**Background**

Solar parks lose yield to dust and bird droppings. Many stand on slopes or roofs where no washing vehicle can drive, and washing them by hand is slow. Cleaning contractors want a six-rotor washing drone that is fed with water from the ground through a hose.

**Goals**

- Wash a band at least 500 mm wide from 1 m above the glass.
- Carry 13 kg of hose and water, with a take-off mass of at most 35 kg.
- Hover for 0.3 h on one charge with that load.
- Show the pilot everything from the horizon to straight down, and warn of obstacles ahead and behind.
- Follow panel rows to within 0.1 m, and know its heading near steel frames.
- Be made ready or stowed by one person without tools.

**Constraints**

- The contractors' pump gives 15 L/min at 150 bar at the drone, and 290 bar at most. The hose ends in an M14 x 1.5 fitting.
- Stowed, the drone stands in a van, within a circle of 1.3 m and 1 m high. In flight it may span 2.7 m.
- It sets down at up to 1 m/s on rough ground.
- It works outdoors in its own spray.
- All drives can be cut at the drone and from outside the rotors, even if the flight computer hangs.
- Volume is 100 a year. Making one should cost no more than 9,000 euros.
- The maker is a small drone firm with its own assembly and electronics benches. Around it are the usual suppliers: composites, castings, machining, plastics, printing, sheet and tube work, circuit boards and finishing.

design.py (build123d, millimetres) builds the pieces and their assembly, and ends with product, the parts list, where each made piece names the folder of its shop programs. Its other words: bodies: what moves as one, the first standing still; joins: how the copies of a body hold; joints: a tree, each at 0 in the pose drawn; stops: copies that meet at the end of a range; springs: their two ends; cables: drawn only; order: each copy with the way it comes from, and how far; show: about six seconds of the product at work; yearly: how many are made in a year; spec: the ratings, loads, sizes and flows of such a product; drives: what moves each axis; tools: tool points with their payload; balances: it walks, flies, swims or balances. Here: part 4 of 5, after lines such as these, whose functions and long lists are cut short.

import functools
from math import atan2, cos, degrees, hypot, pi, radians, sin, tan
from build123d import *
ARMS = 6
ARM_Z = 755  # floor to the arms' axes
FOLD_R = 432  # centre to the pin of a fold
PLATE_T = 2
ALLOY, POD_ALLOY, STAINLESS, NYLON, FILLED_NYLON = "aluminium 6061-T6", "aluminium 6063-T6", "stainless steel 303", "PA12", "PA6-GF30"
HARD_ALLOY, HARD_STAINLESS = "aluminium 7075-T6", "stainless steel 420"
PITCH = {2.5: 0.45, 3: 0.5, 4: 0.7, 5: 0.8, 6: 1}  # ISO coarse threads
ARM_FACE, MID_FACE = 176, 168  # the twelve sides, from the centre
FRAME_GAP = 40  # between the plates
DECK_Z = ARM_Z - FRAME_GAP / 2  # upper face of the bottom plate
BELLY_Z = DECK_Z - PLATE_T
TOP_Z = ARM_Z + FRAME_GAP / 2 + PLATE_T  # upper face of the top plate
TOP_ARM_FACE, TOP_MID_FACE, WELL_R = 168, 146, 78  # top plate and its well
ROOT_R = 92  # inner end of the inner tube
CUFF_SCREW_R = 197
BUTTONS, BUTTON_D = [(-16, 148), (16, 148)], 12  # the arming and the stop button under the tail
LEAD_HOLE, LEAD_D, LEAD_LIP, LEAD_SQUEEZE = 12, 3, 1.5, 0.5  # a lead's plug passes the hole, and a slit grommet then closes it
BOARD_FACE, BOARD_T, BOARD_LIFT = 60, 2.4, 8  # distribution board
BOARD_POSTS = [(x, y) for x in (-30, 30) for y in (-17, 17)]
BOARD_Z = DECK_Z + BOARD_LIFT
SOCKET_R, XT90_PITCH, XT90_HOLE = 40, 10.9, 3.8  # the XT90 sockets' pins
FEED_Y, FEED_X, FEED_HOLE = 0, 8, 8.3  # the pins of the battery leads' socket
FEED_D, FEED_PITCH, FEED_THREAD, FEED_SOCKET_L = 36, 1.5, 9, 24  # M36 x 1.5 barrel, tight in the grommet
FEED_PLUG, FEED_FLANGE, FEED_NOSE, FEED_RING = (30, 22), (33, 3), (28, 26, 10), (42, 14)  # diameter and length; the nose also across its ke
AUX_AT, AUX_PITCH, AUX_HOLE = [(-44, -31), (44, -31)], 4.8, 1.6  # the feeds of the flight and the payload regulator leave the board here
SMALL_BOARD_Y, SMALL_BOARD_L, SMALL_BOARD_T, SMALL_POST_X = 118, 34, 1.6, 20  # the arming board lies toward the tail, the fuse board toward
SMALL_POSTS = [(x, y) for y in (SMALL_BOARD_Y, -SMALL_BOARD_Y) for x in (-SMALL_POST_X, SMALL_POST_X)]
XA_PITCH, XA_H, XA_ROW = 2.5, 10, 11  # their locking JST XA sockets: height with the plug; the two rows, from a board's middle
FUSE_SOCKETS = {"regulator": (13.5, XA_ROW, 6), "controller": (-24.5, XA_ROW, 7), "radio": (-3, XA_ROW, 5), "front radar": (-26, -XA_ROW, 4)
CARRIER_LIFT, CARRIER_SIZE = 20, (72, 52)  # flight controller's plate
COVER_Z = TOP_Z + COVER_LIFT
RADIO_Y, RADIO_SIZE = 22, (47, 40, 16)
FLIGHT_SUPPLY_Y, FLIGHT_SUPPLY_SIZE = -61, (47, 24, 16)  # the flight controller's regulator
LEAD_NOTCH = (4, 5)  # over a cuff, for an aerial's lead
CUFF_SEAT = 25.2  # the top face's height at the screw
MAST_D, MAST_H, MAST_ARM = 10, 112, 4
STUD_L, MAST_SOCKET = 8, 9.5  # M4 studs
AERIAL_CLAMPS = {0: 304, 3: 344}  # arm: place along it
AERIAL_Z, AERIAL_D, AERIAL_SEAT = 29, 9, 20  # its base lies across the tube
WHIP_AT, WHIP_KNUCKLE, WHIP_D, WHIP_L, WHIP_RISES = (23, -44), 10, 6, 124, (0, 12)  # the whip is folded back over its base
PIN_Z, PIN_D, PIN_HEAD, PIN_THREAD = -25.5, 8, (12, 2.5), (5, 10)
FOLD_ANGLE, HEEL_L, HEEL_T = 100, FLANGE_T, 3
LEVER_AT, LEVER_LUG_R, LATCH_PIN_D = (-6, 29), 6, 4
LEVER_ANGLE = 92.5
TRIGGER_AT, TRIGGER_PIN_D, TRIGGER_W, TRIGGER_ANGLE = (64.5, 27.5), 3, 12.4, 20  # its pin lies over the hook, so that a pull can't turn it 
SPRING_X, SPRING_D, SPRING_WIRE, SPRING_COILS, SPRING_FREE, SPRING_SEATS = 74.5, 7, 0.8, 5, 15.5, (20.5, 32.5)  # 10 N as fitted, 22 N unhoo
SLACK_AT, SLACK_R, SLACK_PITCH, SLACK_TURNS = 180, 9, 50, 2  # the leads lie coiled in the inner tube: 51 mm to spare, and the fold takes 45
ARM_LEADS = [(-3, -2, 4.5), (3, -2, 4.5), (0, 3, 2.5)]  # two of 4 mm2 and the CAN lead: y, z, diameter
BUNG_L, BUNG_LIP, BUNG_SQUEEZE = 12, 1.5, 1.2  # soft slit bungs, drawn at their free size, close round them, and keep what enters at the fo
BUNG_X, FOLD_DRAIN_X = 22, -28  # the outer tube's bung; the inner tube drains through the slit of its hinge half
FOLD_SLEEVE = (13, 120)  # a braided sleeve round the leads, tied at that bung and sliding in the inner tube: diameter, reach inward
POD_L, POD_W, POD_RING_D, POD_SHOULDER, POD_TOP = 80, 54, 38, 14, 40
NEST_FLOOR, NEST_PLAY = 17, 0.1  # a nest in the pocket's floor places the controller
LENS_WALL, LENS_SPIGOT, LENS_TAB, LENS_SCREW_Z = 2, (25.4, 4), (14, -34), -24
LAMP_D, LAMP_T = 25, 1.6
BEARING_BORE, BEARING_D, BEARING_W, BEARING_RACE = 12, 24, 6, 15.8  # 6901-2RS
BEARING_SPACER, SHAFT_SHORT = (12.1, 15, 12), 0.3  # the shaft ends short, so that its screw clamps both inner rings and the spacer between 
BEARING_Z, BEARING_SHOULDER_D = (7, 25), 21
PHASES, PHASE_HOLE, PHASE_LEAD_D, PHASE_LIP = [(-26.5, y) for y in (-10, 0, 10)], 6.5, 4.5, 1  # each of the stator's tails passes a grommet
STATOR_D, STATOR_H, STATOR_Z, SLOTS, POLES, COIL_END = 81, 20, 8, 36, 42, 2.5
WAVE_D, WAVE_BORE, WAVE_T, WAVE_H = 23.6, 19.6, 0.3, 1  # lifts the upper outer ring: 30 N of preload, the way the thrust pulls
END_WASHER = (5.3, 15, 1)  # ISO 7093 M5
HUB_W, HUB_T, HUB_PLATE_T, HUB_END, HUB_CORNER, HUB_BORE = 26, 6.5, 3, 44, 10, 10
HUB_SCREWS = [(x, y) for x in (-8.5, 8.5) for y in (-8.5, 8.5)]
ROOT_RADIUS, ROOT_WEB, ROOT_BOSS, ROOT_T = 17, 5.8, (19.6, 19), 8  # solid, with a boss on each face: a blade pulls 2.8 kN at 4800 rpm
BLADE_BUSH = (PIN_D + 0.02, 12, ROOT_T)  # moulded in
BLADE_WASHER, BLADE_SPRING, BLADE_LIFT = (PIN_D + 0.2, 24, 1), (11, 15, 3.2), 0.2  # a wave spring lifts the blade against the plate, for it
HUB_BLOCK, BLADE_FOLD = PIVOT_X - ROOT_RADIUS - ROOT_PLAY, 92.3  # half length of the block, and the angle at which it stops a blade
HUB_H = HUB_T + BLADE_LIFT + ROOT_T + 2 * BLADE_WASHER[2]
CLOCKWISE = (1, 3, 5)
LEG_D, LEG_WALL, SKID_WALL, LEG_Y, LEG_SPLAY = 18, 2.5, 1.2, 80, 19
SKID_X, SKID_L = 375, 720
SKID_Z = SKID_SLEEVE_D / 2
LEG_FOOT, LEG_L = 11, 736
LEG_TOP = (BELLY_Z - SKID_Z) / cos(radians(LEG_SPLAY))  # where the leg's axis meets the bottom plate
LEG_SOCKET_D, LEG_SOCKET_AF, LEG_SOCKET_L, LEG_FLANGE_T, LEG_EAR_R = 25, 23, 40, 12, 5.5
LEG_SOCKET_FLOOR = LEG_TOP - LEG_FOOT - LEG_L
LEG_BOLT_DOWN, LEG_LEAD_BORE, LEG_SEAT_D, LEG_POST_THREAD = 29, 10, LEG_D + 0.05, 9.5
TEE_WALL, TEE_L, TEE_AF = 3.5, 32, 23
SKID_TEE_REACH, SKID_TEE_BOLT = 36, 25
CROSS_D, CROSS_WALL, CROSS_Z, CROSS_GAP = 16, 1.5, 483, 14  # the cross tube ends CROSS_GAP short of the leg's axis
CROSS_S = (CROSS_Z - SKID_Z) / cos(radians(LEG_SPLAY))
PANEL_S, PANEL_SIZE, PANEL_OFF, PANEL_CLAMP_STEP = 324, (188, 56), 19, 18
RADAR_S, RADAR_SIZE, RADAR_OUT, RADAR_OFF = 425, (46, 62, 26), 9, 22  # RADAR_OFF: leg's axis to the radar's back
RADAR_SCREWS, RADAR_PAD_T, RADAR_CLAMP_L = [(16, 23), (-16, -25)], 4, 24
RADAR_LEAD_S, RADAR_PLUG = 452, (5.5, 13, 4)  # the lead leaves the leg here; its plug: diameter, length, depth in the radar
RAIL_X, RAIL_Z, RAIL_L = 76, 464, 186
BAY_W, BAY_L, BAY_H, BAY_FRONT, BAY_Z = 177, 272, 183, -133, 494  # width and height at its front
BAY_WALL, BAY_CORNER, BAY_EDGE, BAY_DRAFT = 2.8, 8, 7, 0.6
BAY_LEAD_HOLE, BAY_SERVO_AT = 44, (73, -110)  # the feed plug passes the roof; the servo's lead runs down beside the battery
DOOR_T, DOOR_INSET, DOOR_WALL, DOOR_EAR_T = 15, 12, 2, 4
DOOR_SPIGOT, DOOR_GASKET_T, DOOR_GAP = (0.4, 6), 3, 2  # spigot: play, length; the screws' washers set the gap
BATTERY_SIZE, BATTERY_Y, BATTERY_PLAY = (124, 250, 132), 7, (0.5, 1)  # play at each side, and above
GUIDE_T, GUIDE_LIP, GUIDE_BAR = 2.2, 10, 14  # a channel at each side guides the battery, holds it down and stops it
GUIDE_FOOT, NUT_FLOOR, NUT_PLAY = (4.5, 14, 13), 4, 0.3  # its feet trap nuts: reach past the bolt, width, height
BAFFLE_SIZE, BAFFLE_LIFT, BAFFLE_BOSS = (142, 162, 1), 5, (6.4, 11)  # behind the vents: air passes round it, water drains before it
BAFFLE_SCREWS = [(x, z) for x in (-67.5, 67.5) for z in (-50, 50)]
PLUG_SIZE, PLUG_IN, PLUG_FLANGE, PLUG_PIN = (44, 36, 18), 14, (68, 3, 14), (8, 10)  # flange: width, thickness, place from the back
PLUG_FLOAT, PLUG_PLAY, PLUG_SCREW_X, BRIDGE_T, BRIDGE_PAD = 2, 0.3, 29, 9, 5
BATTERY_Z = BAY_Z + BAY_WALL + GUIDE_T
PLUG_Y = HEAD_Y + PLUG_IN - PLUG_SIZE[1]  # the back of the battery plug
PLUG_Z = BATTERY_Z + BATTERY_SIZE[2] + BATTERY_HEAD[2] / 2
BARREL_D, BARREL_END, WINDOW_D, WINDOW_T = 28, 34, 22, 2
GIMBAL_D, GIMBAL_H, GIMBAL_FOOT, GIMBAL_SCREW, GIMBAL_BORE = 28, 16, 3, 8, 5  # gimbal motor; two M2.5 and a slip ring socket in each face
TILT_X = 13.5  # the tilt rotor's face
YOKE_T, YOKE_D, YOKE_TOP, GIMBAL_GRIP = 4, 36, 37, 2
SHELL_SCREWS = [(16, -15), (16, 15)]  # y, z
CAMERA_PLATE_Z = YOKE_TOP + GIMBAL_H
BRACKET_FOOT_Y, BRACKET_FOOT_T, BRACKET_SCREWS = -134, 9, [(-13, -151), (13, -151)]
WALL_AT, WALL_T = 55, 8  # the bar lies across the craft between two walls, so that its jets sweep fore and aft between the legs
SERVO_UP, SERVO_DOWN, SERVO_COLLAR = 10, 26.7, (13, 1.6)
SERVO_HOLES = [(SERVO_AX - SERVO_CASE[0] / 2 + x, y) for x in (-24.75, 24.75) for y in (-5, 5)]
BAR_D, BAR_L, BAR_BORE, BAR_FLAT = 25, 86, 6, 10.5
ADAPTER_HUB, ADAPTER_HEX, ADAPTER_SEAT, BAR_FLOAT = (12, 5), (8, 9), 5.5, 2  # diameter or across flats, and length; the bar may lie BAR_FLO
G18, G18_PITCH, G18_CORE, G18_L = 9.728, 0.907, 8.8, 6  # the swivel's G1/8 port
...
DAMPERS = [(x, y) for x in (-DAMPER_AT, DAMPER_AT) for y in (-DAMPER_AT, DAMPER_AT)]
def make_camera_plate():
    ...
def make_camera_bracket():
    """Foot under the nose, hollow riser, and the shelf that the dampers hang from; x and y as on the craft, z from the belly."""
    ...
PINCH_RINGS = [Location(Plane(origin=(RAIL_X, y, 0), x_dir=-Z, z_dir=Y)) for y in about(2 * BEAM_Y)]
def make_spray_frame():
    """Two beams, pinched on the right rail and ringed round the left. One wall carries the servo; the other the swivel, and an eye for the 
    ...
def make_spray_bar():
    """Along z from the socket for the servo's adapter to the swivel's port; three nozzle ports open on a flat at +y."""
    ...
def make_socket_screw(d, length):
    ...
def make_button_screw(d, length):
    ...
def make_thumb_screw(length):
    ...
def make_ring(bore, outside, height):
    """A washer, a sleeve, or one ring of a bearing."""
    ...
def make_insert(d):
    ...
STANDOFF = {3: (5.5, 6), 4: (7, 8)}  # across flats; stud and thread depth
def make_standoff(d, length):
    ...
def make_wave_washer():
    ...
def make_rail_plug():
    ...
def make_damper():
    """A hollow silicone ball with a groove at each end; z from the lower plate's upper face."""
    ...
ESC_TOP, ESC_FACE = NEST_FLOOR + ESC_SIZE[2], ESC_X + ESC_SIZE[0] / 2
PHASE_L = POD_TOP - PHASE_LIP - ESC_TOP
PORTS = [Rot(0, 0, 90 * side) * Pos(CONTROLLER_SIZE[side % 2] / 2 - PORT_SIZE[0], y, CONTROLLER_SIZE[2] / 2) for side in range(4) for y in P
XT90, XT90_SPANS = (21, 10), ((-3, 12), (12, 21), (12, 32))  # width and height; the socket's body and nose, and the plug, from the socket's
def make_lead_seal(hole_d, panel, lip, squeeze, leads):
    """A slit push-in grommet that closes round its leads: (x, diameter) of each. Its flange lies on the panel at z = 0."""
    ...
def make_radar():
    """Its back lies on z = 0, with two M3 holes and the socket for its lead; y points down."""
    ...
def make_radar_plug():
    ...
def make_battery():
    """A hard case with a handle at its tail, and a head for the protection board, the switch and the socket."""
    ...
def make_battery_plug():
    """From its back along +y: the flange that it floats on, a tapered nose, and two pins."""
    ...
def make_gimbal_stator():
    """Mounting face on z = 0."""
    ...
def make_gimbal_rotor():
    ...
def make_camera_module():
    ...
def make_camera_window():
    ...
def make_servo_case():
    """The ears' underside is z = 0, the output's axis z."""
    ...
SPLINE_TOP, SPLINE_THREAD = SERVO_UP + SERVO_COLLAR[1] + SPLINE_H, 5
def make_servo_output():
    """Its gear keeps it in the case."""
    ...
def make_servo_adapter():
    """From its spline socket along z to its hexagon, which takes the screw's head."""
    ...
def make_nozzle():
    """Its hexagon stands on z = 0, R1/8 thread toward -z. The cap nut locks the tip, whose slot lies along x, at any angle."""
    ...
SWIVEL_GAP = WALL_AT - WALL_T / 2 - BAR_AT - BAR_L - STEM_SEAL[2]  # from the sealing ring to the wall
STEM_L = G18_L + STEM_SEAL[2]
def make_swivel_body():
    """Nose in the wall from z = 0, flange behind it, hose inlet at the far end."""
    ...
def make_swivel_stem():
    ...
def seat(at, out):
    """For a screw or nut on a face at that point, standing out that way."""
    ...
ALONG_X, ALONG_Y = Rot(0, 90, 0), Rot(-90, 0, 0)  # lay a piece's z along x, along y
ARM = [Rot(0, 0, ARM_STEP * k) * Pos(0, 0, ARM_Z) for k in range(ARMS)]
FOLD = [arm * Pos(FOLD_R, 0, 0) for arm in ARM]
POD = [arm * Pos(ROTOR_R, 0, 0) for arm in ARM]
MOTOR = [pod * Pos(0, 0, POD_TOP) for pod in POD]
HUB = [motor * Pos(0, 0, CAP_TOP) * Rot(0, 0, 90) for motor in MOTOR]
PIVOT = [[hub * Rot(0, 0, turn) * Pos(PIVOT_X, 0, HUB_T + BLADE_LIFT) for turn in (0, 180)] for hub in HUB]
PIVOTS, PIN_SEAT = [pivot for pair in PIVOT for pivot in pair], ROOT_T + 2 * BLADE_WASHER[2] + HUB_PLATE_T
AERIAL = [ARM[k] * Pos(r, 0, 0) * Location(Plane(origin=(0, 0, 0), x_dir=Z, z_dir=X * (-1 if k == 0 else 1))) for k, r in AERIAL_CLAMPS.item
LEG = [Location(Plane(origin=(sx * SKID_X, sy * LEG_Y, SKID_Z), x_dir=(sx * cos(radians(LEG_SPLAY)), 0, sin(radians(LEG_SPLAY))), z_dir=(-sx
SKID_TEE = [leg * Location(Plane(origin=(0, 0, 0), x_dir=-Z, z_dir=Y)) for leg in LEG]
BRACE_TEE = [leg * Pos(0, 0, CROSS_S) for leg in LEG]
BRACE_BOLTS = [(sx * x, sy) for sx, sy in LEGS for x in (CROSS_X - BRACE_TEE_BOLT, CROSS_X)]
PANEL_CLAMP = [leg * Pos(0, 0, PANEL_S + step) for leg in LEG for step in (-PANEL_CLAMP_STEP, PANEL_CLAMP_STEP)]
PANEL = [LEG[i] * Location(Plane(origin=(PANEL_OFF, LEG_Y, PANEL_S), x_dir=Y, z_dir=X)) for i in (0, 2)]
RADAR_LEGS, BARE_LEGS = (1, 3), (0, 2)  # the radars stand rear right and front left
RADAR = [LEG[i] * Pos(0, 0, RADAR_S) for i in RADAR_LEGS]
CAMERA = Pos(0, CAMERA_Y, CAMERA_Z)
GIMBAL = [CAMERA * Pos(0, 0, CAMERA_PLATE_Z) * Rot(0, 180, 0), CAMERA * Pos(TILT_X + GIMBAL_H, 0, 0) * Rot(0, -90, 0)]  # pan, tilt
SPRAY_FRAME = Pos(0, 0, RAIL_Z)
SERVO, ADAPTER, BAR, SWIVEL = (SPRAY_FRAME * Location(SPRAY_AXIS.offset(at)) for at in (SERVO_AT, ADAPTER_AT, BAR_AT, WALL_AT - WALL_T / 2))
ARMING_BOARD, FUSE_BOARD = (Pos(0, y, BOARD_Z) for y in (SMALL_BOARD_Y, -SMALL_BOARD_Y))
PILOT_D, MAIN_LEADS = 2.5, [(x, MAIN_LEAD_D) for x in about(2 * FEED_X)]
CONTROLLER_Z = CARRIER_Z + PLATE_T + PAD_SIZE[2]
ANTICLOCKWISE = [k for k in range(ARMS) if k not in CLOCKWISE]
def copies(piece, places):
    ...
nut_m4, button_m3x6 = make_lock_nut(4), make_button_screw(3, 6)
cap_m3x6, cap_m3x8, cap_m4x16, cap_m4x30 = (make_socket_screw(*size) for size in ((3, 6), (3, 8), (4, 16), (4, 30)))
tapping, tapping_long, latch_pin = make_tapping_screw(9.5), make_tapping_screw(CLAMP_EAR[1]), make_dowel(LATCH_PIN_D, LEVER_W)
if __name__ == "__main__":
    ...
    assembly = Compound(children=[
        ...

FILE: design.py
        *copies(make_ring(*BEARING_SPACER), [motor * Pos(0, 0, BEARING_Z[0] + BEARING_W) for motor in MOTOR]),  # Bearing spacer
        *copies(make_wave_washer(), [motor * Pos(0, 0, BEARING_Z[1] - WAVE_H) for motor in MOTOR]),  # Wave washer
        *copies(make_motor_shaft(), MOTOR),  # Motor shaft
        *copies(make_ring(*END_WASHER), [motor * Pos(0, 0, BEARING_Z[0] - END_WASHER[2]) for motor in MOTOR]),  # Shaft washer
        *copies(make_button_screw(5, 10), [motor * seat((0, 0, BEARING_Z[0] - END_WASHER[2]), -Z) for motor in MOTOR]),  # Shaft screw
        *copies(make_rotor_cap(), MOTOR),  # Rotor cap
        *copies(make_magnet_ring(), MOTOR),  # Magnet ring
        *copies(make_hub(), HUB),  # Hub
        *copies(make_hub_plate(), [hub * Pos(0, 0, HUB_H) for hub in HUB]),  # Hub plate
        *copies(make_socket_screw(3, 25), [hub * Pos(x, y, HUB_H + HUB_PLATE_T) for hub in HUB for x, y in HUB_SCREWS]),  # Hub screw
        *copies(make_blade_pin(), [pivot * Pos(0, 0, PIN_SEAT) for pivot in PIVOTS]),  # Blade pin
        *copies(make_button_screw(5, 8), [pivot * seat((0, 0, PIN_SEAT - BLADE_PIN_L), -Z) for pivot in PIVOTS]),  # Blade pin screw
        *copies(make_ring(*BLADE_SPRING), [pivot * Pos(0, 0, -BLADE_SPRING[2]) for pivot in PIVOTS]),  # Blade spring
        *copies(make_ring(*BLADE_WASHER), [pivot * Pos(0, 0, z) for pivot in PIVOTS for z in (0, BLADE_WASHER[2] + ROOT_T)]),  # Blade washer
        *copies(make_ring(*BLADE_BUSH), [pivot * Pos(0, 0, BLADE_WASHER[2]) for pivot in PIVOTS]),  # Blade bush
        *copies(make_cw_blade(), [pivot * Pos(0, 0, BLADE_WASHER[2] + ROOT_T / 2) for k in CLOCKWISE for pivot in PIVOT[k]]),  # CW blade
        *copies(make_ccw_blade(), [pivot * Pos(0, 0, BLADE_WASHER[2] + ROOT_T / 2) for k in ANTICLOCKWISE for pivot in PIVOT[k]]),  # CCW blade

        *copies(make_leg_socket(), [leg * Pos(0, 0, LEG_TOP) for leg in LEG]),  # Leg socket
        *copies(make_socket_screw(4, 12), [Pos(x, y, DECK_Z) for x, y in LEG_PLATE_SCREWS]),  # Leg socket screw
        *copies(make_standoff(4, FRAME_GAP), [Pos(x, y, DECK_Z) for x, y in LEG_POSTS]),  # Frame standoff
        *copies(make_socket_screw(4, 8), [Pos(x, y, TOP_Z) for x, y in LEG_POSTS]),  # Frame screw
        *copies(make_leg(), [leg * Pos(0, 0, LEG_FOOT) for leg in LEG]),  # Leg
        *copies(cap_m4x30, [leg * seat((0, LEG_SOCKET_AF / 2, LEG_TOP - LEG_BOLT_DOWN), Y) for leg in LEG]),  # Leg bolt
        *copies(nut_m4, [leg * seat((0, -LEG_SOCKET_AF / 2, LEG_TOP - LEG_BOLT_DOWN), -Y) for leg in LEG]),  # Leg nut
        *copies(make_skid_tee(), SKID_TEE),  # Skid tee
        *copies(cap_m4x30, [leg * seat((TEE_AF / 2, 0, s), X) for leg in LEG for s in (0, SKID_TEE_BOLT)]),  # Skid bolt
        *copies(nut_m4, [leg * seat((-TEE_AF / 2, 0, s), -X) for leg in LEG for s in (0, SKID_TEE_BOLT)]),  # Skid nut
        *copies(make_skid(), [leg * Pos(0, LEG_Y - SKID_TUBE_L / 2, 0) * ALONG_Y for leg in LEG[::2]]),  # Skid
        *copies(make_skid_sleeve(), [seat((sx * SKID_X, sy * SKID_L / 2, SKID_Z), Y * -sy) for sx, sy in LEGS]),  # Skid sleeve
        *copies(make_brace_tee(), BRACE_TEE),  # Brace tee
        *copies(cap_m4x30, [seat((x, sy * (LEG_Y + TEE_AF / 2), CROSS_Z), Y * sy) for x, sy in BRACE_BOLTS]),  # Brace bolt
        *copies(nut_m4, [seat((x, sy * (LEG_Y - TEE_AF / 2), CROSS_Z), Y * -sy) for x, sy in BRACE_BOLTS]),  # Brace nut
        *copies(make_cross_tube(), [Pos(-CROSS_L / 2, sy * LEG_Y, CROSS_Z) * ALONG_X for sy in (-1, 1)]),  # Cross tube
        *copies(make_cross_clamp(), [Pos(sx * RAIL_X, sy * LEG_Y, CROSS_Z) * Rot(0, 0, 90 + 90 * sy) for sx, sy in LEGS]),  # Cross clamp
        *copies(make_rail(), [Pos(sx * RAIL_X, -RAIL_L / 2, RAIL_Z) * ALONG_Y for sx in (1, -1)]),  # Rail
        *copies(make_rail_plug(), [seat((sx * RAIL_X, sy * RAIL_L / 2, RAIL_Z), Y * sy) for sx, sy in LEGS]),  # Rail plug
        *copies(make_panel_clamp(), PANEL_CLAMP),  # Panel clamp
        *copies(tapping_long, [clamp * pinch_screw(LEG_D) for clamp in PANEL_CLAMP]),  # Panel clamp screw
        *copies(make_leg_panel(), PANEL),  # Leg panel
        *copies(tapping, [clamp * seat((PANEL_OFF + PLATE_T, 0, 0), X) for clamp in PANEL_CLAMP]),  # Panel screw
        *copies(make_radar_bracket(), RADAR),  # Radar bracket
        *copies(tapping_long, [place * pinch_screw(LEG_D) for place in RADAR]),  # Radar clamp screw
        *copies(make_radar(), [place * Location(RADAR_SEAT) for place in RADAR]),  # Radar
        *copies(make_socket_screw(3, 10), [place * Location(RADAR_SEAT) * seat((x, -y, -RADAR_PAD_T), -Z) for place in RADAR for x, y in RADAR_SCREWS]),  # Radar screw
        *copies(make_radar_plug(), [place * Location(RADAR_SEAT) * Pos(*RADAR_LEAD_AT) for place in RADAR]),  # Radar plug

        BAY * make_bay(),  # Battery bay-1
        *copies(make_socket_screw(4, 55), [seat((x, y, RAIL_Z - (BAY_Z - CROSS_Z)), -Z) for x, y in BAY_BOLTS]),  # Bay bolt
        *copies(make_battery_guide(), [Pos(0, 0, GUIDE_Z) * Rot(0, turn, 0) for turn in (0, 180)]),  # Battery guide
        Pos(0, GUIDE_STOP - GUIDE_T, GUIDE_Z) * Rot(90, 0, 0) * make_baffle(),  # Baffle-1
        *copies(tapping, [seat((x, GUIDE_STOP - GUIDE_T - BAFFLE_SIZE[2], GUIDE_Z + z), -Y) for x, z in BAFFLE_SCREWS]),  # Baffle screw
        *copies(nut_m4, [Pos(x, y, BAY_Z + BAY_WALL + NUT_FLOOR) for x, y in BAY_BOLTS]),  # Bay nut
        on_roof(0, FEED_Y) * make_lead_seal(BAY_LEAD_HOLE, BAY_WALL, 2, 2 * LEAD_SQUEEZE, [*MAIN_LEADS, (0, PILOT_D)]),  # Roof grommet-1
        *copies(make_lead_seal(LEAD_HOLE, BAY_WALL, LEAD_LIP, LEAD_SQUEEZE, [(0, LEAD_D)]), [under_floor(*BAY_SERVO_AT), on_roof(*BAY_SERVO_AT)]),  # Bay grommet
        Pos(0, 0, BRIDGE_Z) * make_plug_bracket(),  # Plug bracket-1
        *copies(cap_m4x16, [Pos(x, y, BRIDGE_Z + BRIDGE_PAD) for x, y in BRIDGE_BOLTS]),  # Plug bracket screw
        *copies(nut_m4, [seat((x, y, BRIDGE_Z - NUT_FLOOR), -Z) for x, y in BRIDGE_BOLTS]),  # Plug bracket nut
        Pos(0, PLUG_Y, PLUG_Z) * make_battery_plug(),  # Battery plug-1
        *copies(tapping, [seat((x, PLUG_SEAT_Y + PLUG_FLANGE[1], PLUG_Z), Y) for x in about(2 * PLUG_SCREW_X)]),  # Battery plug screw
        Pos(0, BATTERY_Y, BATTERY_Z) * make_battery(),  # Battery-1
        DOOR * make_door(),  # Bay door-1
        DOOR * Pos(0, 0, DOOR_PAD_Z) * make_door_pad(),  # Door pad-1
        DOOR * Pos(0, 0, -DOOR_GASKET_T) * make_door_gasket(),  # Door gasket-1
        *copies(make_insert(4), [DOOR * Pos(x, y, -DOOR_GAP) for x, y in DOOR_SCREWS]),  # Door insert
        *copies(make_ring(4, 9, DOOR_GAP), [DOOR * Pos(x, y, -DOOR_GAP) for x, y in DOOR_SCREWS]),  # Door washer
        *copies(make_thumb_screw(12), [DOOR * Pos(x, y, DOOR_EAR_T) for x, y in DOOR_SCREWS]),  # Door screw

        Pos(0, 0, BELLY_Z) * make_camera_bracket(),  # Camera bracket-1
        *copies(make_insert(3), [Pos(x, y, BELLY_Z) for x, y in BRACKET_SCREWS]),  # Bracket insert
        *copies(cap_m3x8, [Pos(x, y, DECK_Z) for x, y in BRACKET_SCREWS]),  # Bracket screw
        *copies(make_damper(), [CAMERA * Pos(x, y, CAMERA_PLATE_Z + PLATE_T) for x, y in DAMPERS]),  # Camera damper
        CAMERA * Pos(0, 0, CAMERA_PLATE_Z) * make_camera_plate(),  # Camera plate-1
        *copies(make_gimbal_stator(), GIMBAL),  # Gimbal stator
        *copies(make_gimbal_rotor(), GIMBAL),  # Gimbal rotor
        *copies(make_button_screw(2.5, 6), [place * seat((0, y, -GIMBAL_GRIP), -Z) for place in GIMBAL for y in (-GIMBAL_SCREW, GIMBAL_SCREW)]),  # Gimbal stator screw
        *copies(make_button_screw(2.5, 5), [place * Pos(0, y, GIMBAL_H + GIMBAL_GRIP) for place in GIMBAL for y in (-GIMBAL_SCREW, GIMBAL_SCREW)]),  # Gimbal rotor screw
        CAMERA * make_yoke(),  # Yoke-1
        CAMERA * make_motor_shell(),  # Motor shell-1
        CAMERA * make_free_shell(),  # Free shell-1
        *copies(tapping, [CAMERA * seat((-2.5, y, z), -X) for y, z in SHELL_SCREWS]),  # Shell screw
        CAMERA * make_camera_module(),  # Camera module-1
        CAMERA * Pos(0, 2.1 - BARREL_END, 0) * ALONG_Y * make_camera_window(),  # Camera window-1

        SPRAY_FRAME * make_spray_frame(),  # Spray frame-1
        *copies(tapping_long, [SPRAY_FRAME * ring * pinch_screw(CROSS_D) for ring in PINCH_RINGS]),  # Spray frame screw
        SERVO * make_servo_case(),  # Servo case-1
        SERVO * make_servo_output(),  # Servo output-1
        *copies(tapping, [SERVO * seat((x, y, 0), -Z) for x, y in SERVO_HOLES]),  # Servo screw
        ADAPTER * make_servo_adapter(),  # Servo adapter-1
        ADAPTER * Pos(0, 0, ADAPTER_SEAT) * button_m3x6,  # Adapter screw-1
        BAR * make_spray_bar(),  # Spray bar-1
        *copies(make_nozzle(), [BAR * Location(Plane(origin=(0, BAR_FLAT + NOZZLE_STEM - NOZZLE_IN, z), x_dir=Z, z_dir=Y)) * Rot(0, 0, FAN_SKEW) for z in NOZZLES_AT]),  # Nozzle
        BAR * Pos(0, 0, BAR_L) * make_ring(*STEM_SEAL),  # Stem seal-1
        SWIVEL * make_swivel_body(),  # Swivel body-1
        SWIVEL * make_swivel_stem(),  # Swivel stem-1
        *copies(tapping, [SWIVEL * Pos(x, 0, WALL_T + SWIVEL_FLANGE[2]) for x in (-SWIVEL_SCREW_X, SWIVEL_SCREW_X)]),  # Swivel screw
    ])


# ================================================================ product
def made(folder, material, finish, **more):
    return {"folder": folder, "material": material, "finish": finish, **more}


def unit(name, material, finish, grams, **more):
    return {"bought": name, "material": material, "finish": finish, "grams": grams, **more}


def thread(male, d, start, end, pitch=None):
    return {"male": male, "d": d, "pitch": pitch or PITCH[d], "from": list(start), "to": list(end)}


def standard(name, *pieces, finish):
    return {piece: {"bought": name, "finish": finish} for piece in pieces}


def fastener(name, *pieces, finish="blackened steel"):
    """All are of stainless A2: the craft works in its own spray. Machine screws without a lock nut are set with thread locker."""
    return standard(f"{name} stainless", *pieces, finish=finish)


def standoff(d, length):
    flats, stud = STANDOFF[d]
    return unit(f"male-female hexagon standoff M{d} x {length} + {stud}, {flats} across flats, aluminium", "aluminium", "red anodised", round(0.0023 * flats**2 * length, 1),
                threads=[thread(True, d, (0, 0, 0), (0, 0, -stud)), thread(False, d, (0, 0, length), (0, 0, length - stud))])


ANODISED, BLACK, GREY = "black anodised", "#1e1f1f plastic", "#38393a plastic"
MOTOR_KIT = "frameless outrunner motor 8120, 120 KV, 36 slots, 42 magnets, 12 to 14 cells, 61 V 2800 W, 5 N m peak"
GIMBAL_MOTOR = "sealed gimbal motor 2204, 28 x 16, IP65, with encoder, CAN driver and six-way slip ring, 12 V 3 W, 0.03 N m"
SERVO_UNIT = "waterproof digital servo 40 x 20, IP67, 7.4 V, 270 deg, 3.2 N m"
BEARING_UNIT = "sealed ball bearing S6901-2RS, 12 x 24 x 6, clearance C3, stainless"
SWIVEL_UNIT = "high-pressure water swivel, M14x1.5 inlet, G1/8 stem, 400 bar, with FKM seal and bearings"
AERIAL_UNIT = "folding rod aerial 2.4 GHz, 124 mm, with friction hinge"
FEED_UNIT = "round keyed cable plug with coupling ring, 2 poles and 3 pilot contacts, 400 A, IP67"
BUTTON_THREAD = thread(True, BUTTON_D, (0, 0, 0), (0, 0, -12), 0.75)

PIECES = {
    "Bottom plate": made("bottom_plate", ALLOY, ANODISED),
    "Top plate": made("top_plate", ALLOY, ANODISED),
    "Cover plate": made("cover_plate", ALLOY, ANODISED),
    "Carrier plate": made("carrier_plate", ALLOY, ANODISED),
    "Root clamp": made("root_clamp", ALLOY, ANODISED),
    "Cuff": made("cuff", FILLED_NYLON, BLACK),
    "Canopy": made("canopy", "PC-ABS", "#2a2b2b paint"),
    "Canopy gasket": made("canopy_gasket", "foam", "black rubber"),
    "Controller pad": made("controller_pad", "foam", "black rubber"),
    "Power board": made("power_board", "FR4", "green"),
    "Arming board": made("arming_board", "FR4", "green"),
    "Fuse board": made("fuse_board", "FR4", "green"),
    "Mast": made("mast", ALLOY, ANODISED, threads=[thread(False, 4, (0, 0, 0), (0, 0, MAST_SOCKET)), thread(False, 4, (0, 0, MAST_H), (0, 0, MAST_H - MAST_SOCKET))]),
    "Aerial clamp": made("aerial_clamp", NYLON, BLACK),
    "Inner tube": made("inner_tube", HARD_ALLOY, ANODISED),
    "Outer tube": made("outer_tube", ALLOY, ANODISED),
    "Inner hinge": made("inner_hinge", HARD_ALLOY, ANODISED),
    "Outer hinge": made("outer_hinge", HARD_ALLOY, ANODISED),
    "Hinge pin": made("hinge_pin", HARD_STAINLESS, "stainless steel"),
    "Lever": made("lever", ALLOY, ANODISED),  # wet 7075 would crack round its pressed pins
    "Roller": made("roller", HARD_STAINLESS, "stainless steel"),
    "Trigger": made("trigger", NYLON, BLACK),
    "Trigger spring": made("trigger_spring", "stainless steel 304", "stainless steel"),
    "Pod housing": made("pod_housing", POD_ALLOY, ANODISED),
    "Capacitor cover": made("capacitor_cover", NYLON, BLACK),
    "Lens": made("lens", "PC", "#2f8a2f plastic"),
    "Lamp board": made("lamp_board", "FR4", "white"),
    "Motor base": made("motor_base", ALLOY, ANODISED),
    "Motor shaft": made("motor_shaft", HARD_STAINLESS, "stainless steel"),
    "Rotor cap": made("rotor_cap", ALLOY, ANODISED),
    "Hub": made("hub", ALLOY, ANODISED),
    "Hub plate": made("hub_plate", ALLOY, ANODISED),
    "Blade pin": made("blade_pin", HARD_STAINLESS, "stainless steel"),
    "CW blade": made("cw_blade", FILLED_NYLON, GREY),
    "CCW blade": made("ccw_blade", FILLED_NYLON, GREY),
    "Leg socket": made("leg_socket", ALLOY, ANODISED),
    "Leg": made("leg", HARD_ALLOY, ANODISED),
    "Skid": made("skid", HARD_ALLOY, ANODISED),
    "Skid tee": made("skid_tee", NYLON, BLACK),
    "Skid sleeve": made("skid_sleeve", "foam", "black rubber"),
    "Brace tee": made("brace_tee", NYLON, BLACK),
    "Cross tube": made("cross_tube", ALLOY, ANODISED),
    "Cross clamp": made("cross_clamp", NYLON, BLACK),
    "Rail": made("rail", ALLOY, ANODISED),
    "Panel clamp": made("panel_clamp", NYLON, BLACK),
    "Leg panel": made("leg_panel", ALLOY, ANODISED),
    "Radar bracket": made("radar_bracket", NYLON, BLACK),
    "Battery bay": made("battery_bay", "PC-ABS V0", BLACK),
    "Battery guide": made("battery_guide", NYLON, BLACK),
    "Baffle": made("baffle", ALLOY, ANODISED),
    "Plug bracket": made("plug_bracket", NYLON, BLACK),
    "Bay door": made("bay_door", NYLON, BLACK),
    "Door pad": made("door_pad", "foam", "black rubber"),
    "Door gasket": made("door_gasket", "foam", "black rubber"),
    "Camera bracket": made("camera_bracket", NYLON, BLACK),
    "Camera plate": made("camera_plate", ALLOY, ANODISED),
    "Yoke": made("yoke", NYLON, BLACK),
    "Motor shell": made("motor_shell", NYLON, "#38393a paint"),
    "Free shell": made("free_shell", NYLON, "#38393a paint"),
    "Spray frame": made("spray_frame", NYLON, BLACK),
    "Spray bar": made("spray_bar", STAINLESS, "stainless steel"),

    "Stator": unit(MOTOR_KIT, "copper on silicon steel", "copper", 390),
    "Magnet ring": unit(MOTOR_KIT, "steel and neodymium", "#1e1f1f paint", 130),
    "Phase plug": unit("4 mm bullet plug, 80 A, gold-plated, with solder cup and sealing sleeve", "brass and silicone", "black plastic", 2),
    "Speed controller": unit("potted field-oriented speed controller for 12 to 14 cells, 61 V 80 A, with 100 V transistors, IPX6, three 4 mm phase sockets, lamp output, and a bank of five 100 uF 100 V solid low-ESR capacitors for 17 A of ripple in an aluminium can", "aluminium and resin", "dark grey paint", 95),
    "Battery": unit("semi-solid lithium polymer pack 12S, 44.4 V 32 Ah, 1421 Wh, 400 A peak, in an IP65 case with handle, with protection board, fuse, thermistor and a transistor main switch; its pilot contacts are a 12 V standby limited to 1 A, enable and return", "lithium cells", "#39485a plastic", 6000),
    "Battery plug": unit("drawer connector that floats 2 mm on its flange, 2 poles and 3 pilot contacts, 400 A", "nylon and brass", "yellow plastic", 70),
    "Feed socket": unit("round keyed board socket M36x1.5, 2 poles and 3 pilot contacts, 400 A, IP67", "nylon and brass", "black plastic", 45, threads=[thread(True, FEED_D, (0, 0, -FEED_SOCKET_L), (0, 0, FEED_THREAD + 2 - FEED_SOCKET_L), FEED_PITCH)]),
    "Feed plug": unit(FEED_UNIT, "nylon and brass", "black plastic", 50),
    "Feed ring": unit(FEED_UNIT, "nylon", "black plastic", 7, threads=[thread(False, FEED_D, (0, 0, FEED_THREAD), (0, 0, -2), FEED_PITCH)]),
    "Arm fuse": unit("surface-mounted fuse 80 A 75 V, 14 x 8 x 6, breaks 1500 A", "ceramic and copper", "white", 2),
    "Power socket": unit("XT90PW board socket, 90 A", "nylon and brass", "yellow plastic", 8),
    "Power plug": unit("XT90 cable plug, 90 A", "nylon and brass", "yellow plastic", 7),
    "Flight controller": unit("flight controller with gyroscopes, accelerometers, barometer, two diode-joined supply inputs and a CAN hub with current-limited ports, 12 V 5 W", "aluminium", "light grey paint", 65),
    "Radio": unit("control and video radio 2.4 GHz with camera port and normally closed cut-off relay, 12 V 4 W", "aluminium", "dark grey paint", 55),
    "Regulator": unit("step-down regulator 15 to 100 V in, 12 V 6 A and 7.4 V 4 A out", "aluminium", "blue anodised", 72),
    "Flight regulator": unit("step-down regulator 15 to 100 V in, 12 V 3 A out", "aluminium", "blue anodised", 36),
    "Arming button": unit("sealed panel push button 12 mm, momentary, normally open, 2 A", "stainless steel", "stainless steel", 7, threads=[BUTTON_THREAD]),
    "Stop button": unit("sealed panel push button 12 mm, momentary, normally closed, 2 A", "aluminium", "red anodised", 5, threads=[BUTTON_THREAD]),
    "Button nut": unit("thin panel nut M12x0.75, hexagon 14, 2 thick, brass", "brass", "nickel", 1, threads=[thread(False, BUTTON_D, (0, 0, 0), (0, 0, 2), 0.75)]),
    "Satellite receiver": unit("RTK satellite receiver with compass, 42 mm, 5 V 0.5 W", "ASA", GREY, 18, threads=[thread(True, 4, (0, 0, 0), (0, 0, -STUD_L))]),
    "Heading aerial": unit("helical RTK aerial 16 x 54 with M4 stud", "ASA", BLACK, 12, threads=[thread(True, 4, (0, 0, 0), (0, 0, -STUD_L))]),
    "Heading receiver": unit("RTK heading receiver with aerial socket and CAN, 5 V 1 W", "aluminium", "dark grey paint", 30),
    "Aerial base": unit(AERIAL_UNIT, "TPU and brass", GREY, 7),
    "Aerial whip": unit(AERIAL_UNIT, "TPU and brass", GREY, 5),
    "Radar": unit("obstacle radar 77 GHz, 12 V 2 W, IP67", "PBT", GREY, 70, threads=[thread(False, 3, (x, -y, 0), (x, -y, 8)) for x, y in RADAR_SCREWS]),

    "Radar plug": unit("round keyed plug 5.5 mm, 4 poles, IP67", "TPU and brass", "black plastic", 1),
    "Gimbal stator": unit(GIMBAL_MOTOR, "aluminium and copper", ANODISED, 20, threads=[thread(False, 2.5, (0, y, 0), (0, y, 5)) for y in (-GIMBAL_SCREW, GIMBAL_SCREW)]),
    "Gimbal rotor": unit(GIMBAL_MOTOR, "aluminium and steel", ANODISED, 14, threads=[thread(False, 2.5, (0, y, GIMBAL_H), (0, y, GIMBAL_H - GIMBAL_FOOT)) for y in (-GIMBAL_SCREW, GIMBAL_SCREW)]),
    "Camera module": unit("HD camera module 19 x 19 with M12 lens, IP67, 12 V 2 W", "aluminium and glass", "black plastic", 14),
    "Camera window": unit("glass window 22 x 2", "glass", "clear", 2),
    "Camera damper": unit("silicone ball damper 13 x 10 for 6 mm holes", "silicone", "black rubber", 1.2),
    "Servo case": unit(SERVO_UNIT, "pa6, glass-filled", "black plastic", 63.8),
    "Servo output": unit(SERVO_UNIT, "brass", "brass", 1.2, threads=[thread(False, 3, (0, 0, SPLINE_TOP), (0, 0, SPLINE_TOP - SPLINE_THREAD))]),
    "Servo adapter": unit("servo shaft adapter, 25T spline to 8 mm hexagon, stainless", "stainless steel 303", "stainless steel", 5.5),
    "Swivel body": unit(SWIVEL_UNIT, "stainless steel 316", "stainless steel", 78, threads=[thread(False, INLET_D, (0, 0, SWIVEL_L), (0, 0, SWIVEL_L - INLET_L), INLET_PITCH)]),
    "Swivel stem": unit(SWIVEL_UNIT, "stainless steel 316", "stainless steel", 21, threads=[thread(True, G18, (0, 0, -SWIVEL_GAP), (0, 0, -SWIVEL_GAP - STEM_L), G18_PITCH)]),
    "Stem seal": unit("flat sealing ring DIN 7603 10 x 14 x 1, copper", "copper", "copper", 0.7),
    "Nozzle": unit("flat fan nozzle R1/8 with cap nut and turnable tip, 25 deg, 5 L/min at 150 bar", "stainless steel 316", "stainless steel", 19, threads=[thread(True, G18, (0, 0, 0), (0, 0, -NOZZLE_STEM), G18_PITCH)]),
    "Grommet": unit("rubber grommet for a 42 mm hole, 42 x 35.4, 2 mm panel", "rubber EPDM", "black rubber", 5),
    "Roof grommet": unit("slit sealing grommet for a 44 mm hole, two 11 mm leads and one of 2.5", "rubber EPDM", "black rubber", 12),
    "Lead grommet": unit("slit sealing grommet for a 12 mm hole and a 3 mm lead, 2 mm panel", "silicone", "black rubber", 0.9),
    "Bay grommet": unit("slit sealing grommet for a 12 mm hole and a 3 mm lead, 2.8 mm panel", "silicone", "black rubber", 1),
    "Phase grommet": unit("silicone grommet for a 6.5 mm hole, 6.5 x 4.5, 4 mm panel", "silicone", "black rubber", 0.2),
    "Root bung": unit("slit sealing insert with lip for a 27 mm bore, two 4.5 mm leads and one of 2.5, 30 Shore A", "silicone", "black rubber", 9),
    "Fold bung": unit("slit sealing insert for a 27.6 mm bore, two 4.5 mm leads and one of 2.5, 30 Shore A", "silicone", "black rubber", 9),
    "Leg plug": unit("silicone blanking plug for a 7 mm hole, 7.4 x 4", "silicone", "black rubber", 0.2),
    "Lead sleeve": unit("slit silicone cable sleeve 3 x 7.4, 6 long", "silicone", "black rubber", 0.25),
    "Rail plug": unit("finned tube end plug for 16 x 1.5 tube", "LDPE", "black plastic", 0.9),
    "Bearing outer ring": unit(BEARING_UNIT, "stainless steel 440C", "bright steel", 7),
    "Bearing inner ring": unit(BEARING_UNIT, "stainless steel 440C", "bright steel", 3.5),
    "Bearing spacer": unit("ground spacer sleeve 12.1 x 15 x 12, stainless", "stainless steel 303", "stainless steel", 5.8),
    "Wave washer": unit("wave spring washer for bearing 6901, 23.6 x 19.6 x 0.3, 30 N, stainless", "stainless spring steel 301", "bright steel", 0.32, flexible=True),
    "Shaft washer": unit("large washer ISO7093 M5, 15 x 1, stainless", "stainless steel", "stainless steel", 1.2),
    "Blade washer": unit("acetal washer 8.2 x 24 x 1", "acetal (POM)", "black plastic", 0.6),
    "Blade bush": unit("bronze bush 8 F8 x 12 x 8, knurled for moulding in", "phosphor bronze", "bronze", 4.4),
    "Blade spring": unit("three-turn wave spring 15 x 11, free 5.2, 80 N at 3.2, stainless", "stainless spring steel 301", "bright steel", 0.6),
    "Friction washer": unit("ground friction washer 8.1 x 13 x 1, fabric-based phenolic", "phenolic laminate", "black plastic", 0.1),
    "Hinge spring washer": unit("conical spring washer DIN 6796 M5, 5.3 x 11 x 1.2, free height 1.55, 3 kN at 1.4, stainless", "stainless spring steel 301", "bright steel", 0.7),
    "Latch pin": unit("hardened dowel pin 4 m6 x 20, stainless, ISO 8734 C1", "hardened stainless steel, 52 HRC", "ground steel", 2),
    "Trigger pin": unit("hardened dowel pin 3 m6 x 20, stainless, ISO 8734 C1", "hardened stainless steel, 52 HRC", "ground steel", 1.1),
    "Door screw": unit("knurled thumb screw M4 x 12, with collar, head 16 x 9.5", "stainless steel 303", "blackened steel", 8.8, threads=[thread(True, 4, (0, 0, 0), (0, 0, -12))]),
    "Door washer": unit("self-retaining nylon washer for M4, 9 x 2", "PA6", "black plastic", 0.1, threads=[thread(False, 4, (0, 0, 0), (0, 0, DOOR_GAP))]),
    "Carrier standoff": standoff(3, CARRIER_LIFT),
    "Frame standoff": standoff(4, FRAME_GAP),

    **standard("ORING 25x1.5", "Lens seal", finish="black rubber"),
    **standard("ISO2338 3x8", "Clamp dowel", finish="stainless steel"),
    **standard("ISO2338 3x10", "Root dowel", finish="stainless steel"),
    **standard("ISO2338 3x24", "Guide pin", finish="stainless steel"),
    **standard("STANDOFF M3x10", "Board standoff", finish="stainless steel"),
    **standard("STANDOFF M3x16", "Cover standoff", finish="stainless steel"),
    **standard("ROD M4x16", "Mast stud", finish="stainless steel"),
    **standard("INSERT M3x4", "Bracket insert", finish="brass"),
    **standard("INSERT M4x6", "Door insert", finish="brass"),
    **standard("CLINCH M3", "Canopy nut", "Avionics nut", finish="stainless steel"),
    **standard("CLINCH M4", "Cuff nut", finish="stainless steel"),
    **fastener("ISO10511 M4", "Root nut", "Leg nut", "Skid nut", "Brace nut", "Bay nut", "Plug bracket nut"),
    **fastener("ISO4026 M6x12", "Stop screw"),
    **fastener("ISO4762 M3x6", "Carrier screw", "Cover screw", "Avionics screw", "Board screw"),
    **fastener("ISO4762 M3x8", "Canopy screw", "Capacitor cover screw", "Bracket screw"),
    **fastener("ISO4762 M3x10", "Radar screw"),
    **fastener("ISO4762 M3x25", "Hub screw"),
    **fastener("ISO4762 M3x30", "Motor screw"),
    **fastener("ISO4762 M4x8", "Frame screw"),
    **fastener("ISO4762 M4x12", "Leg socket screw"),
    **fastener("ISO4762 M4x16", "Hinge pinch screw", "Pod pinch screw", "Plug bracket screw", finish="stainless steel"),
    **fastener("ISO4762 M4x30", "Leg bolt", "Skid bolt", "Brace bolt"),
    **fastener("ISO4762 M4x50", "Root bolt"),
    **fastener("ISO4762 M4x55", "Bay bolt"),
    **fastener("ISO7380 M2.5x5", "Gimbal rotor screw"),
    **fastener("ISO7380 M2.5x6", "Gimbal stator screw"),
    **fastener("ISO7380 M3x5", "Hinge key screw"),
    **fastener("ISO7380 M3x6", "Pod key screw", "Adapter screw"),
    **fastener("ISO7380 M3x8", "Lens screw"),
    **fastener("ISO7380 M4x8", "Cuff screw"),
    **fastener("ISO7380 M5x8", "Blade pin screw"),
    **fastener("ISO7380 M5x10", "Shaft screw", "Hinge pin screw"),
    **fastener("TAPPING 2.9x9.5", "Panel screw", "Shell screw", "Servo screw", "Swivel screw", "Baffle screw", "Battery plug screw"),
    **fastener("TAPPING 2.9x16", "Aerial screw", "Panel clamp screw", "Radar clamp screw", "Spray frame screw"),
}


def xyz(vector):
    return [round(v, 3) + 0 for v in vector]


def point(place, *at):
    return xyz((place * Pos(*at)).position)


def way(place, *along):
    return xyz(((place * Pos(*along)).position - place.position).normalized())


def names(piece, count, group=0):
    """The copies of one group: names("Motor screw", 4, 2) are those of the third arm."""
    return [f"{piece}-{group * count + n + 1}" for n in range(count)]


def each(number, *pieces):
    return [f"{piece}-{number}" for piece in pieces]


def blade_names(k):
    return names("CW blade", 2, CLOCKWISE.index(k)) if k in CLOCKWISE else names("CCW blade", 2, ANTICLOCKWISE.index(k))


def hinge(name, on, moves, place, at, axis, **more):
    return {"name": name, "type": "hinge", "on": on, "moves": moves, "at": point(place, *at), "axis": way(place, *axis), **more}


HERE = Pos()
NUMBERS = range(1, ARMS + 1)

# ---------------------------------------------------------------- what moves, and what holds it
BODIES = {
    "frame": ["Bottom plate-1"],
    "camera yoke": ["Gimbal rotor-1", "Yoke-1", "Gimbal stator-2", *names("Gimbal rotor screw", 2), *names("Gimbal stator screw", 2, 1)],
    "camera ball": ["Gimbal rotor-2", *each(1, "Motor shell", "Free shell", "Camera module", "Camera window"), *names("Shell screw", 2), *names("Gimbal rotor screw", 2, 1)],
    "spray bar": [*each(1, "Servo output", "Servo adapter", "Adapter screw", "Spray bar", "Stem seal", "Swivel stem"), *names("Nozzle", len(NOZZLES_AT))],
}
JOINTS = [
    hinge("camera pan", "frame", "camera yoke", CAMERA, (0, 0, 0), Z, range=[-120, 120]),
    hinge("camera tilt", "camera yoke", "camera ball", CAMERA, (0, 0, 0), X, range=[-25, 90]),
    hinge("spray sweep", "frame", "spray bar", BAR, (0, 0, 0), Z, range=[-90, 90]),
]
DRIVES = [
    {"joint": "camera pan", "by": each(1, "Gimbal stator", "Gimbal rotor"), "rated": 0.02, "peak": 0.03, "speed": 180},
    {"joint": "camera tilt", "by": each(2, "Gimbal stator", "Gimbal rotor"), "rated": 0.02, "peak": 0.03, "speed": 180},
    {"joint": "spray sweep", "by": each(1, "Servo case", "Servo output"), "rated": 1, "peak": 3.2, "speed": 400},
]
JOINS = [
    *[["Bottom plate-1", gasket, "glue"] for gasket in names("Canopy gasket", 2 * ARMS)],
    *[["Top plate-1", nut, "press"] for nut in names("Cuff nut", ARMS) + names("Cover standoff", 4)],
    *[["Bottom plate-1", nut, "press"] for nut in names("Canopy nut", ARMS) + names("Board standoff", len(BOARD_POSTS + SMALL_POSTS))],
    *[["Cover plate-1", nut, "press"] for nut in names("Avionics nut", len(UNIT_SCREWS))],
    *[["Battery bay-1", insert, "press"] for insert in names("Door insert", 2)],  # these and the bracket's are melted in
    *[["Camera bracket-1", insert, "press"] for insert in names("Bracket insert", 2)],
    *[[sleeve, f"Leg-{i + 1}", "press"] for sleeve, i in zip(names("Lead sleeve", 2), RADAR_LEGS)],
    *[[plug, f"Leg-{i + 1}", "press"] for plug, i in zip(names("Leg plug", 2), BARE_LEGS)],
    *[[*each(n, "Radar plug", "Radar"), "press"] for n in (1, 2)],  # its seal grips
    ["Roof grommet-1", "Battery bay-1", "press"],
    ["Controller pad-1", "Carrier plate-1", "glue"],
    ["Flight controller-1", "Controller pad-1", "glue"],
    ["Feed socket-1", "Power board-1", "solder"],
    *[[foam, "Bay door-1", "glue"] for foam in each(1, "Door pad", "Door gasket")],
    *[["Motor shell-1", piece, "glue"] for piece in ("Free shell-1", "Camera window-1", "Gimbal rotor-2")],  # silicone sealant shuts the ball
    ["Free shell-1", "Camera window-1", "glue"],
    ["Spray frame-1", "Rail-1", "clamp"],
    *[[f"Radar bracket-{n + 1}", f"Leg-{i + 1}", "clamp"] for n, i in enumerate(RADAR_LEGS)],
]
for n, k in enumerate(AERIAL_CLAMPS, 1):
    JOINS += [[f"Aerial clamp-{n}", f"Inner tube-{k + 1}", "clamp"], [*each(n, "Aerial base", "Aerial clamp"), "glue"]]
    whip, rise = f"whip {n}", WHIP_RISES[n - 1]
    BODIES[whip] = [f"Aerial whip-{n}"]
    JOINTS.append(hinge(f"aerial {n}", "frame", whip, AERIAL[n - 1] * Pos(AERIAL_Z, 0, 0), (*WHIP_AT, 0), -Z, range=[-rise, 180 - rise], holds_by=each(n, "Aerial base", "Aerial whip")))
for i in range(len(LEGS)):
    n, skid = i + 1, f"Skid-{i // 2 + 1}"
    JOINS += [[f"Skid sleeve-{n}", skid, "press"], [f"Rail plug-{n}", f"Rail-{i // 2 + 1}", "press"], [f"Cross clamp-{n}", f"Cross tube-{1 if LEGS[i][1] < 0 else 2}", "clamp"]]
    JOINS += [[clamp, f"Leg-{n}", "clamp"] for clamp in names("Panel clamp", 2, i)]

STOPS, SPRINGS = [], []
for k, n in enumerate(NUMBERS):
    arm, lever, trigger, rotor = (f"{body} {n}" for body in ("arm", "lever", "trigger", "rotor"))
    BODIES[arm] = [
        *each(n, "Outer hinge", "Outer tube", "Fold bung", "Pod housing", "Speed controller", "Capacitor cover", "Lens", "Lamp board", "Lens seal", "Lens screw", "Motor base", "Wave washer", "Stator", "Pod key screw"),
        *names("Guide pin", 2, k), *names("Phase grommet", 3, k), *names("Phase plug", 3, k),
        *each(2 * n, "Hinge pinch screw", "Hinge key screw"), *names("Pod pinch screw", 2, k), *names("Capacitor cover screw", 2, k), *names("Motor screw", 4, k), *names("Bearing outer ring", 2, k)]
    BODIES[lever] = [*each(n, "Lever", "Roller", "Trigger pin", "Trigger spring"), *names("Latch pin", 2, k)]
    BODIES[trigger] = [f"Trigger-{n}"]
    BODIES[rotor] = [
        *each(n, "Motor shaft", "Bearing spacer", "Shaft washer", "Shaft screw", "Rotor cap", "Magnet ring", "Hub", "Hub plate"),
        *names("Bearing inner ring", 2, k), *names("Hub screw", 4, k), *names("Blade pin", 2, k), *names("Blade pin screw", 2, k), *names("Blade spring", 2, k), *names("Blade washer", 4, k)]
    JOINTS += [
        hinge(f"latch {n}", "frame", lever, FOLD[k], (LEVER_AT[0], 0, LEVER_AT[1]), -Y, range=[0, LEVER_ANGLE], after={f"catch {n}": TRIGGER_ANGLE}, holds_by=each(n, "Trigger", "Outer hinge")),
        hinge(f"catch {n}", lever, trigger, FOLD[k], (TRIGGER_AT[0], 0, TRIGGER_AT[1]), -Y, range=[0, TRIGGER_ANGLE]),
        hinge(f"fold {n}", "frame", arm, FOLD[k], (0, 0, PIN_Z), Y, range=[0, FOLD_ANGLE], after={f"catch {n}": TRIGGER_ANGLE, f"latch {n}": LEVER_ANGLE}, holds_by=each(n, "Roller", "Outer hinge")),
        hinge(f"spin {n}", arm, rotor, MOTOR[k], (0, 0, 0), -Z if k in CLOCKWISE else Z),
    ]
    DRIVES.append({"joint": f"spin {n}", "by": each(n, "Stator", "Magnet ring"), "rated": 2.5, "peak": 5, "speed": 4800 * 6})
    STOPS += [
        {"joint": f"fold {n}", "at": 0, "between": each(n, "Outer hinge", "Stop screw")},
        {"joint": f"fold {n}", "at": FOLD_ANGLE, "between": each(n, "Outer hinge", "Inner hinge")},
        {"joint": f"latch {n}", "at": 0, "between": each(n, "Lever", "Outer hinge")},
        {"joint": f"latch {n}", "at": LEVER_ANGLE, "between": each(n, "Lever", "Inner hinge")},
        *[{"joint": f"catch {n}", "at": angle, "between": each(n, "Trigger", "Lever")} for angle in (0, TRIGGER_ANGLE)],
    ]
    SPRINGS.append({"copy": f"Trigger spring-{n}", "from": [trigger, point(FOLD[k], SPRING_X, 0, SPRING_SEATS[0])], "to": [lever, point(FOLD[k], SPRING_X, 0, SPRING_SEATS[1])]})
    for j, blade_name in enumerate(blade_names(k)):
        body, joint = f"blade {n}{'ab'[j]}", f"blade fold {n}{'ab'[j]}"
        BODIES[body] = [blade_name, f"Blade bush-{2 * k + j + 1}"]
        JOINS.append([*BODIES[body], "overmould"])
        JOINTS.append(hinge(joint, rotor, body, PIVOT[k][j], (0, 0, 0), Z, range=[-BLADE_FOLD, BLADE_FOLD], holds_by=[f"Blade washer-{4 * k + 2 * j + 1}", blade_name]))
        STOPS += [{"joint": joint, "at": angle, "between": [blade_name, f"Hub-{n}"]} for angle in (-BLADE_FOLD, BLADE_FOLD)]
    JOINS += [
        [f"Root dowel-{n}", f"Root clamp-{4 * k + 1}", "press"],
        *[[f"Clamp dowel-{ARMS * j + n}", piece, "press"] for j, clamp in enumerate(names("Root clamp", 4, k)) for piece in (clamp, "Top plate-1" if j > 1 else "Bottom plate-1")],
        *[[clamp, f"Inner tube-{n}", "clamp"] for clamp in names("Root clamp", 4, k)],
        [f"Arm fuse-{n}", "Power board-1", "solder"],
        [f"Power socket-{n}", "Power board-1", "solder"],
        [*each(n, "Power plug", "Power socket"), "press"],  # its spring contacts grip
        [*each(n, "Inner hinge", "Inner tube"), "clamp"],
        [*each(n, "Outer hinge", "Outer tube"), "clamp"],
        [*each(n, "Pod housing", "Outer tube"), "clamp"],
        [*each(n, "Root bung", "Inner tube"), "press"],
        [*each(n, "Fold bung", "Outer tube"), "press"],
        *[[pin, f"Lever-{n}", "press"] for pin in (*names("Latch pin", 2, k), f"Trigger pin-{n}")],
        [*each(n, "Speed controller", "Pod housing"), "glue"],  # heat-conducting adhesive: the pod is its heat sink
        [*each(n, "Lamp board", "Lens"), "glue"],  # sealed all round, which shuts the lamp
        [*each(n, "Stator", "Motor base"), "glue"],
        [f"Bearing outer ring-{2 * n - 1}", f"Motor base-{n}", "press"],
        *[[pin, f"Motor base-{n}", "press"] for pin in names("Guide pin", 2, k)],
        *[[plug, f"Speed controller-{n}", "press"] for plug in names("Phase plug", 3, k)],  # their spring contacts grip
        [*each(n, "Motor shaft", "Rotor cap"), "press"],
        [*each(n, "Magnet ring", "Rotor cap"), "glue"],
    ]


# ---------------------------------------------------------------- cables
def cable(d, finish, *stretches):
    """stretches: (body, place, [(point, direction), ...]), in the coordinates of that place."""
    return {"d": d, "finish": finish, "through": [[body, point(place, *at), way(place, *along)] for body, place, route in stretches for at, along in route]}


def from_port(number):
    """Out of a socket of the flight controller; they count anticlockwise from the +x side."""
    return ("frame", Pos(0, 0, CONTROLLER_Z) * PORTS[number], [((0, 0, 0), X), ((6, 0, 0), X)])


def small_socket(board, socket, leaving=True):
    """Up out of a socket of the arming or the fuse board, or down into it."""
    x, y, poles = socket
    route = [((x + XA_PITCH * (poles - 1) / 2, y, SMALL_BOARD_T + z), Z if leaving else -Z) for z in (0, XA_H)]
    return ("frame", board, route if leaving else route[::-1])


def down_the_arm(k, y, z, end_z):
    """Through the root's bung, a slack coil, the fold, its bung and the outer tube, with a U-turn in the pod to the speed controller."""
    turn = (end_z - z) / 2
    quarters = [(SLACK_AT + SLACK_PITCH * n / 4, degrees(atan2(z, y)) + 90 * n) for n in range(4 * SLACK_TURNS + 1)]
    coil = [((x, *polar(SLACK_R, angle)), (SLACK_PITCH / (2 * pi), *polar(SLACK_R, angle + 90))) for x, angle in quarters]
    start, end = (((x + side * SLACK_PITCH / 3, *polar(SLACK_R, angle + side * 45)), X) for (x, angle), side in ((quarters[0], -1), (quarters[-1], 1)))
    return [
        ("frame", ARM[k], [((ROOT_R - BUNG_LIP, y, z), X), ((ROOT_R + BUNG_L, y, z), X), start, *coil, end, ((FOLD_R - BUNG_X, y, z), X)]),
        (f"arm {k + 1}", FOLD[k], [((BUNG_X, y, z), X)]),
        (f"arm {k + 1}", POD[k], [((ESC_FACE, y, z), X), ((ESC_FACE + turn, y, z + turn), Z), ((ESC_FACE, y, end_z), -X)]),
    ]


def through_the_notch(k):
    """Outward through the canopy's notch over a cuff."""
    return ("frame", ARM[k], [((ARM_FACE - 20, 0, NOTCH_Z), X), ((ARM_FACE, 0, NOTCH_Z), X)])


RED, BLUE, DARK, WHITE = "red rubber", "blue rubber", "black rubber", "white rubber"
NOTCH_Z = CUFF_SEAT + LEAD_NOTCH[1] / 2 + 0.3
PLUG_LEAD_Z = BOARD_Z + BOARD_T + XT90[1] / 2 - ARM_Z
UNIT_Z, UNIT_END = COVER_Z + PLATE_T + 11, RADIO_SIZE[0] / 2
ARM_PORTS = (1, 4, 7, 9, 12, 15)
CABLES, MAIN_BEND = [], 34
for (x, size), colour in zip([*MAIN_LEADS, (0, PILOT_D)], (DARK, RED, WHITE)):  # battery plug to feed plug: two of 35 mm2, and the pilot lead
    CABLES.append(cable(size, colour, ("frame", HERE, [
        ((x, PLUG_Y, PLUG_Z), -Y), ((x, FEED_Y + MAIN_BEND, PLUG_Z), -Y), ((x, FEED_Y, PLUG_Z + MAIN_BEND), Z), ((x, FEED_Y, BOARD_Z - FEED_SOCKET_L - FEED_PLUG[1]), Z)])))
for k in range(ARMS):
    arm, (*pair, (can_y, can_z, can_d)) = f"arm {k + 1}", ARM_LEADS
    for (y, z, size), pin, colour in zip(pair, about(XT90_PITCH), (RED, DARK)):  # plug to speed controller
        CABLES.append(cable(size, colour, ("frame", ARM[k], [((SOCKET_R + XT90_SPANS[2][1], pin, PLUG_LEAD_Z), X)]), *down_the_arm(k, y, z, NEST_FLOOR + 9)))
    CABLES.append(cable(can_d, WHITE, from_port(ARM_PORTS[k]), ("frame", ARM[k], [((BOARD_FACE, 0, 16), (3, 0, -1))]), *down_the_arm(k, can_y, can_z, NEST_FLOOR + 4.5)))
    CABLES.append(cable(FOLD_SLEEVE[0], DARK, ("frame", FOLD[k], [((-FOLD_SLEEVE[1], 0, 0), X), ((-BUNG_X, 0, 0), X)]), (arm, FOLD[k], [((BUNG_X, 0, 0), X)])))
    for (x, y), colour in zip(PHASES, (RED, BLUE, DARK)):  # the stator's tails, soldered into their plugs under the motor base
        CABLES.append(cable(PHASE_LEAD_D, colour, (arm, POD[k], [((x, y, ESC_TOP + PHASE_L), Z), ((x, y, POD_TOP + STATOR_Z), Z)])))
    CABLES.append(cable(2, DARK, (arm, POD[k], [((ESC_FACE, 7, 30), X), ((25, 7, 18), -Z), ((25, 7, 16), -Z), ((POD_L / 2 - LENS_SPIGOT[1] - LAMP_T, 7, 7), X)])))
for n, k in enumerate(AERIAL_CLAMPS):  # radio to link aerials
    r, side = AERIAL_CLAMPS[k], 1 if k == 0 else -1
    CABLES.append(cable(1.8, DARK, ("frame", ARM[k], [
        ((UNIT_END, side * (RADIO_Y + 10), UNIT_Z - ARM_Z), X), ((WELL_R, side * 16, UNIT_Z - ARM_Z - 3), (1, -side * 0.2, -0.1)), ((ARM_FACE - 30, 0, NOTCH_Z), X), ((ARM_FACE, 0, NOTCH_Z), X),
        ((CUFF_SCREW_R, side * 7, NOTCH_Z - 1), X), ((ARM_FACE + 60, side * 10, 26.5), X), ((r - 8, side * 18, AERIAL_Z), X), ((r, side * AERIAL_SEAT / 2, AERIAL_Z), Y * -side)])))
RING_R, RING_LEAD_Z = 80, ARM_Z + 17  # the radars' leads run round under the rim of the well
RADAR_WAYS = {"rear radar": [((-1, -112, RING_LEAD_Z), (0.2, 1, 0)), ((1, -94, RING_LEAD_Z), (0.2, 1, 0))], "front radar": [((-18, -112, RING_LEAD_Z), (0.2, 1, 0)), ((-17, -92, RING_LEAD_Z), Y)]}
for i, (socket, route), angles in zip(RADAR_LEGS, RADAR_WAYS.items(), ((-75, -45, -15, 10), (-115, -130))):  # from the fuse board down the legs, past their bolts, to the radars
    sx, sy = LEGS[i]
    ring = [((*polar(RING_R, angle), RING_LEAD_Z), (*polar(1, angle + sx * 90), 0)) for angle in angles]
    CABLES.append(cable(3, DARK, small_socket(FUSE_BOARD, FUSE_SOCKETS[socket]), ("frame", HERE, [*route, *ring, ((sx * 100, sy * 60, ARM_Z + 10), (sx, sy * 0.7, -0.2))]), ("frame", LEG[i], [
        ((0, 0, LEG_TOP + 3), -Z), ((0, 0, LEG_TOP - LEG_SOCKET_FLOOR), -Z), ((4.5, 0, LEG_TOP - LEG_BOLT_DOWN), -Z), ((4.5, 0, CROSS_S), -Z), ((0, -4.5, RADAR_LEAD_S + 10), -Z), ((0, 5.5, RADAR_LEAD_S), Y), ((0, RADAR_OFF + RADAR_PLUG[2] - RADAR_PLUG[1], RADAR_LEAD_S), Y)])))
CHANNEL_Z, SERVO_BACK, LOOP_Z = BELLY_Z - 7, 5 - SERVO_DOWN, ARM_Z + 10
TILT_FACE = TILT_X + GIMBAL_H
GROOVE_X, GROOVE_Z = TILT_FACE + 1.5, YOKE_TOP - YOKE_T + 1.5
CABLES += [
    cable(4, RED, ("frame", HERE, [  # power board to flight regulator, and on to the controller
        ((*AUX_AT[0], BOARD_Z + BOARD_T), Z), ((*AUX_AT[0], COVER_Z + PLATE_T), Z), ((AUX_AT[0][0], -46, UNIT_Z + 3), -Y), ((-UNIT_END - 6, FLIGHT_SUPPLY_Y, UNIT_Z), X), ((-UNIT_END, FLIGHT_SUPPLY_Y, UNIT_Z), X)])),
    cable(3, RED, from_port(14), ("frame", HERE, [((5, -77, COVER_Z - 8), -Y), ((5, -88, COVER_Z + 2.5), Z), ((5, -77, UNIT_Z), Y), ((5, FLIGHT_SUPPLY_Y - FLIGHT_SUPPLY_SIZE[1] / 2, UNIT_Z), Y)])),
    cable(4, RED, ("frame", HERE, [  # power board to the payload's regulator, on to the fuse board, and to the controller's second input
        ((*AUX_AT[1], BOARD_Z + BOARD_T), Z), ((*AUX_AT[1], UNIT_Z - 13), Z), ((AUX_AT[1][0] - 13, AUX_AT[1][1], UNIT_Z), -X), ((UNIT_END, AUX_AT[1][1], UNIT_Z), -X)])),
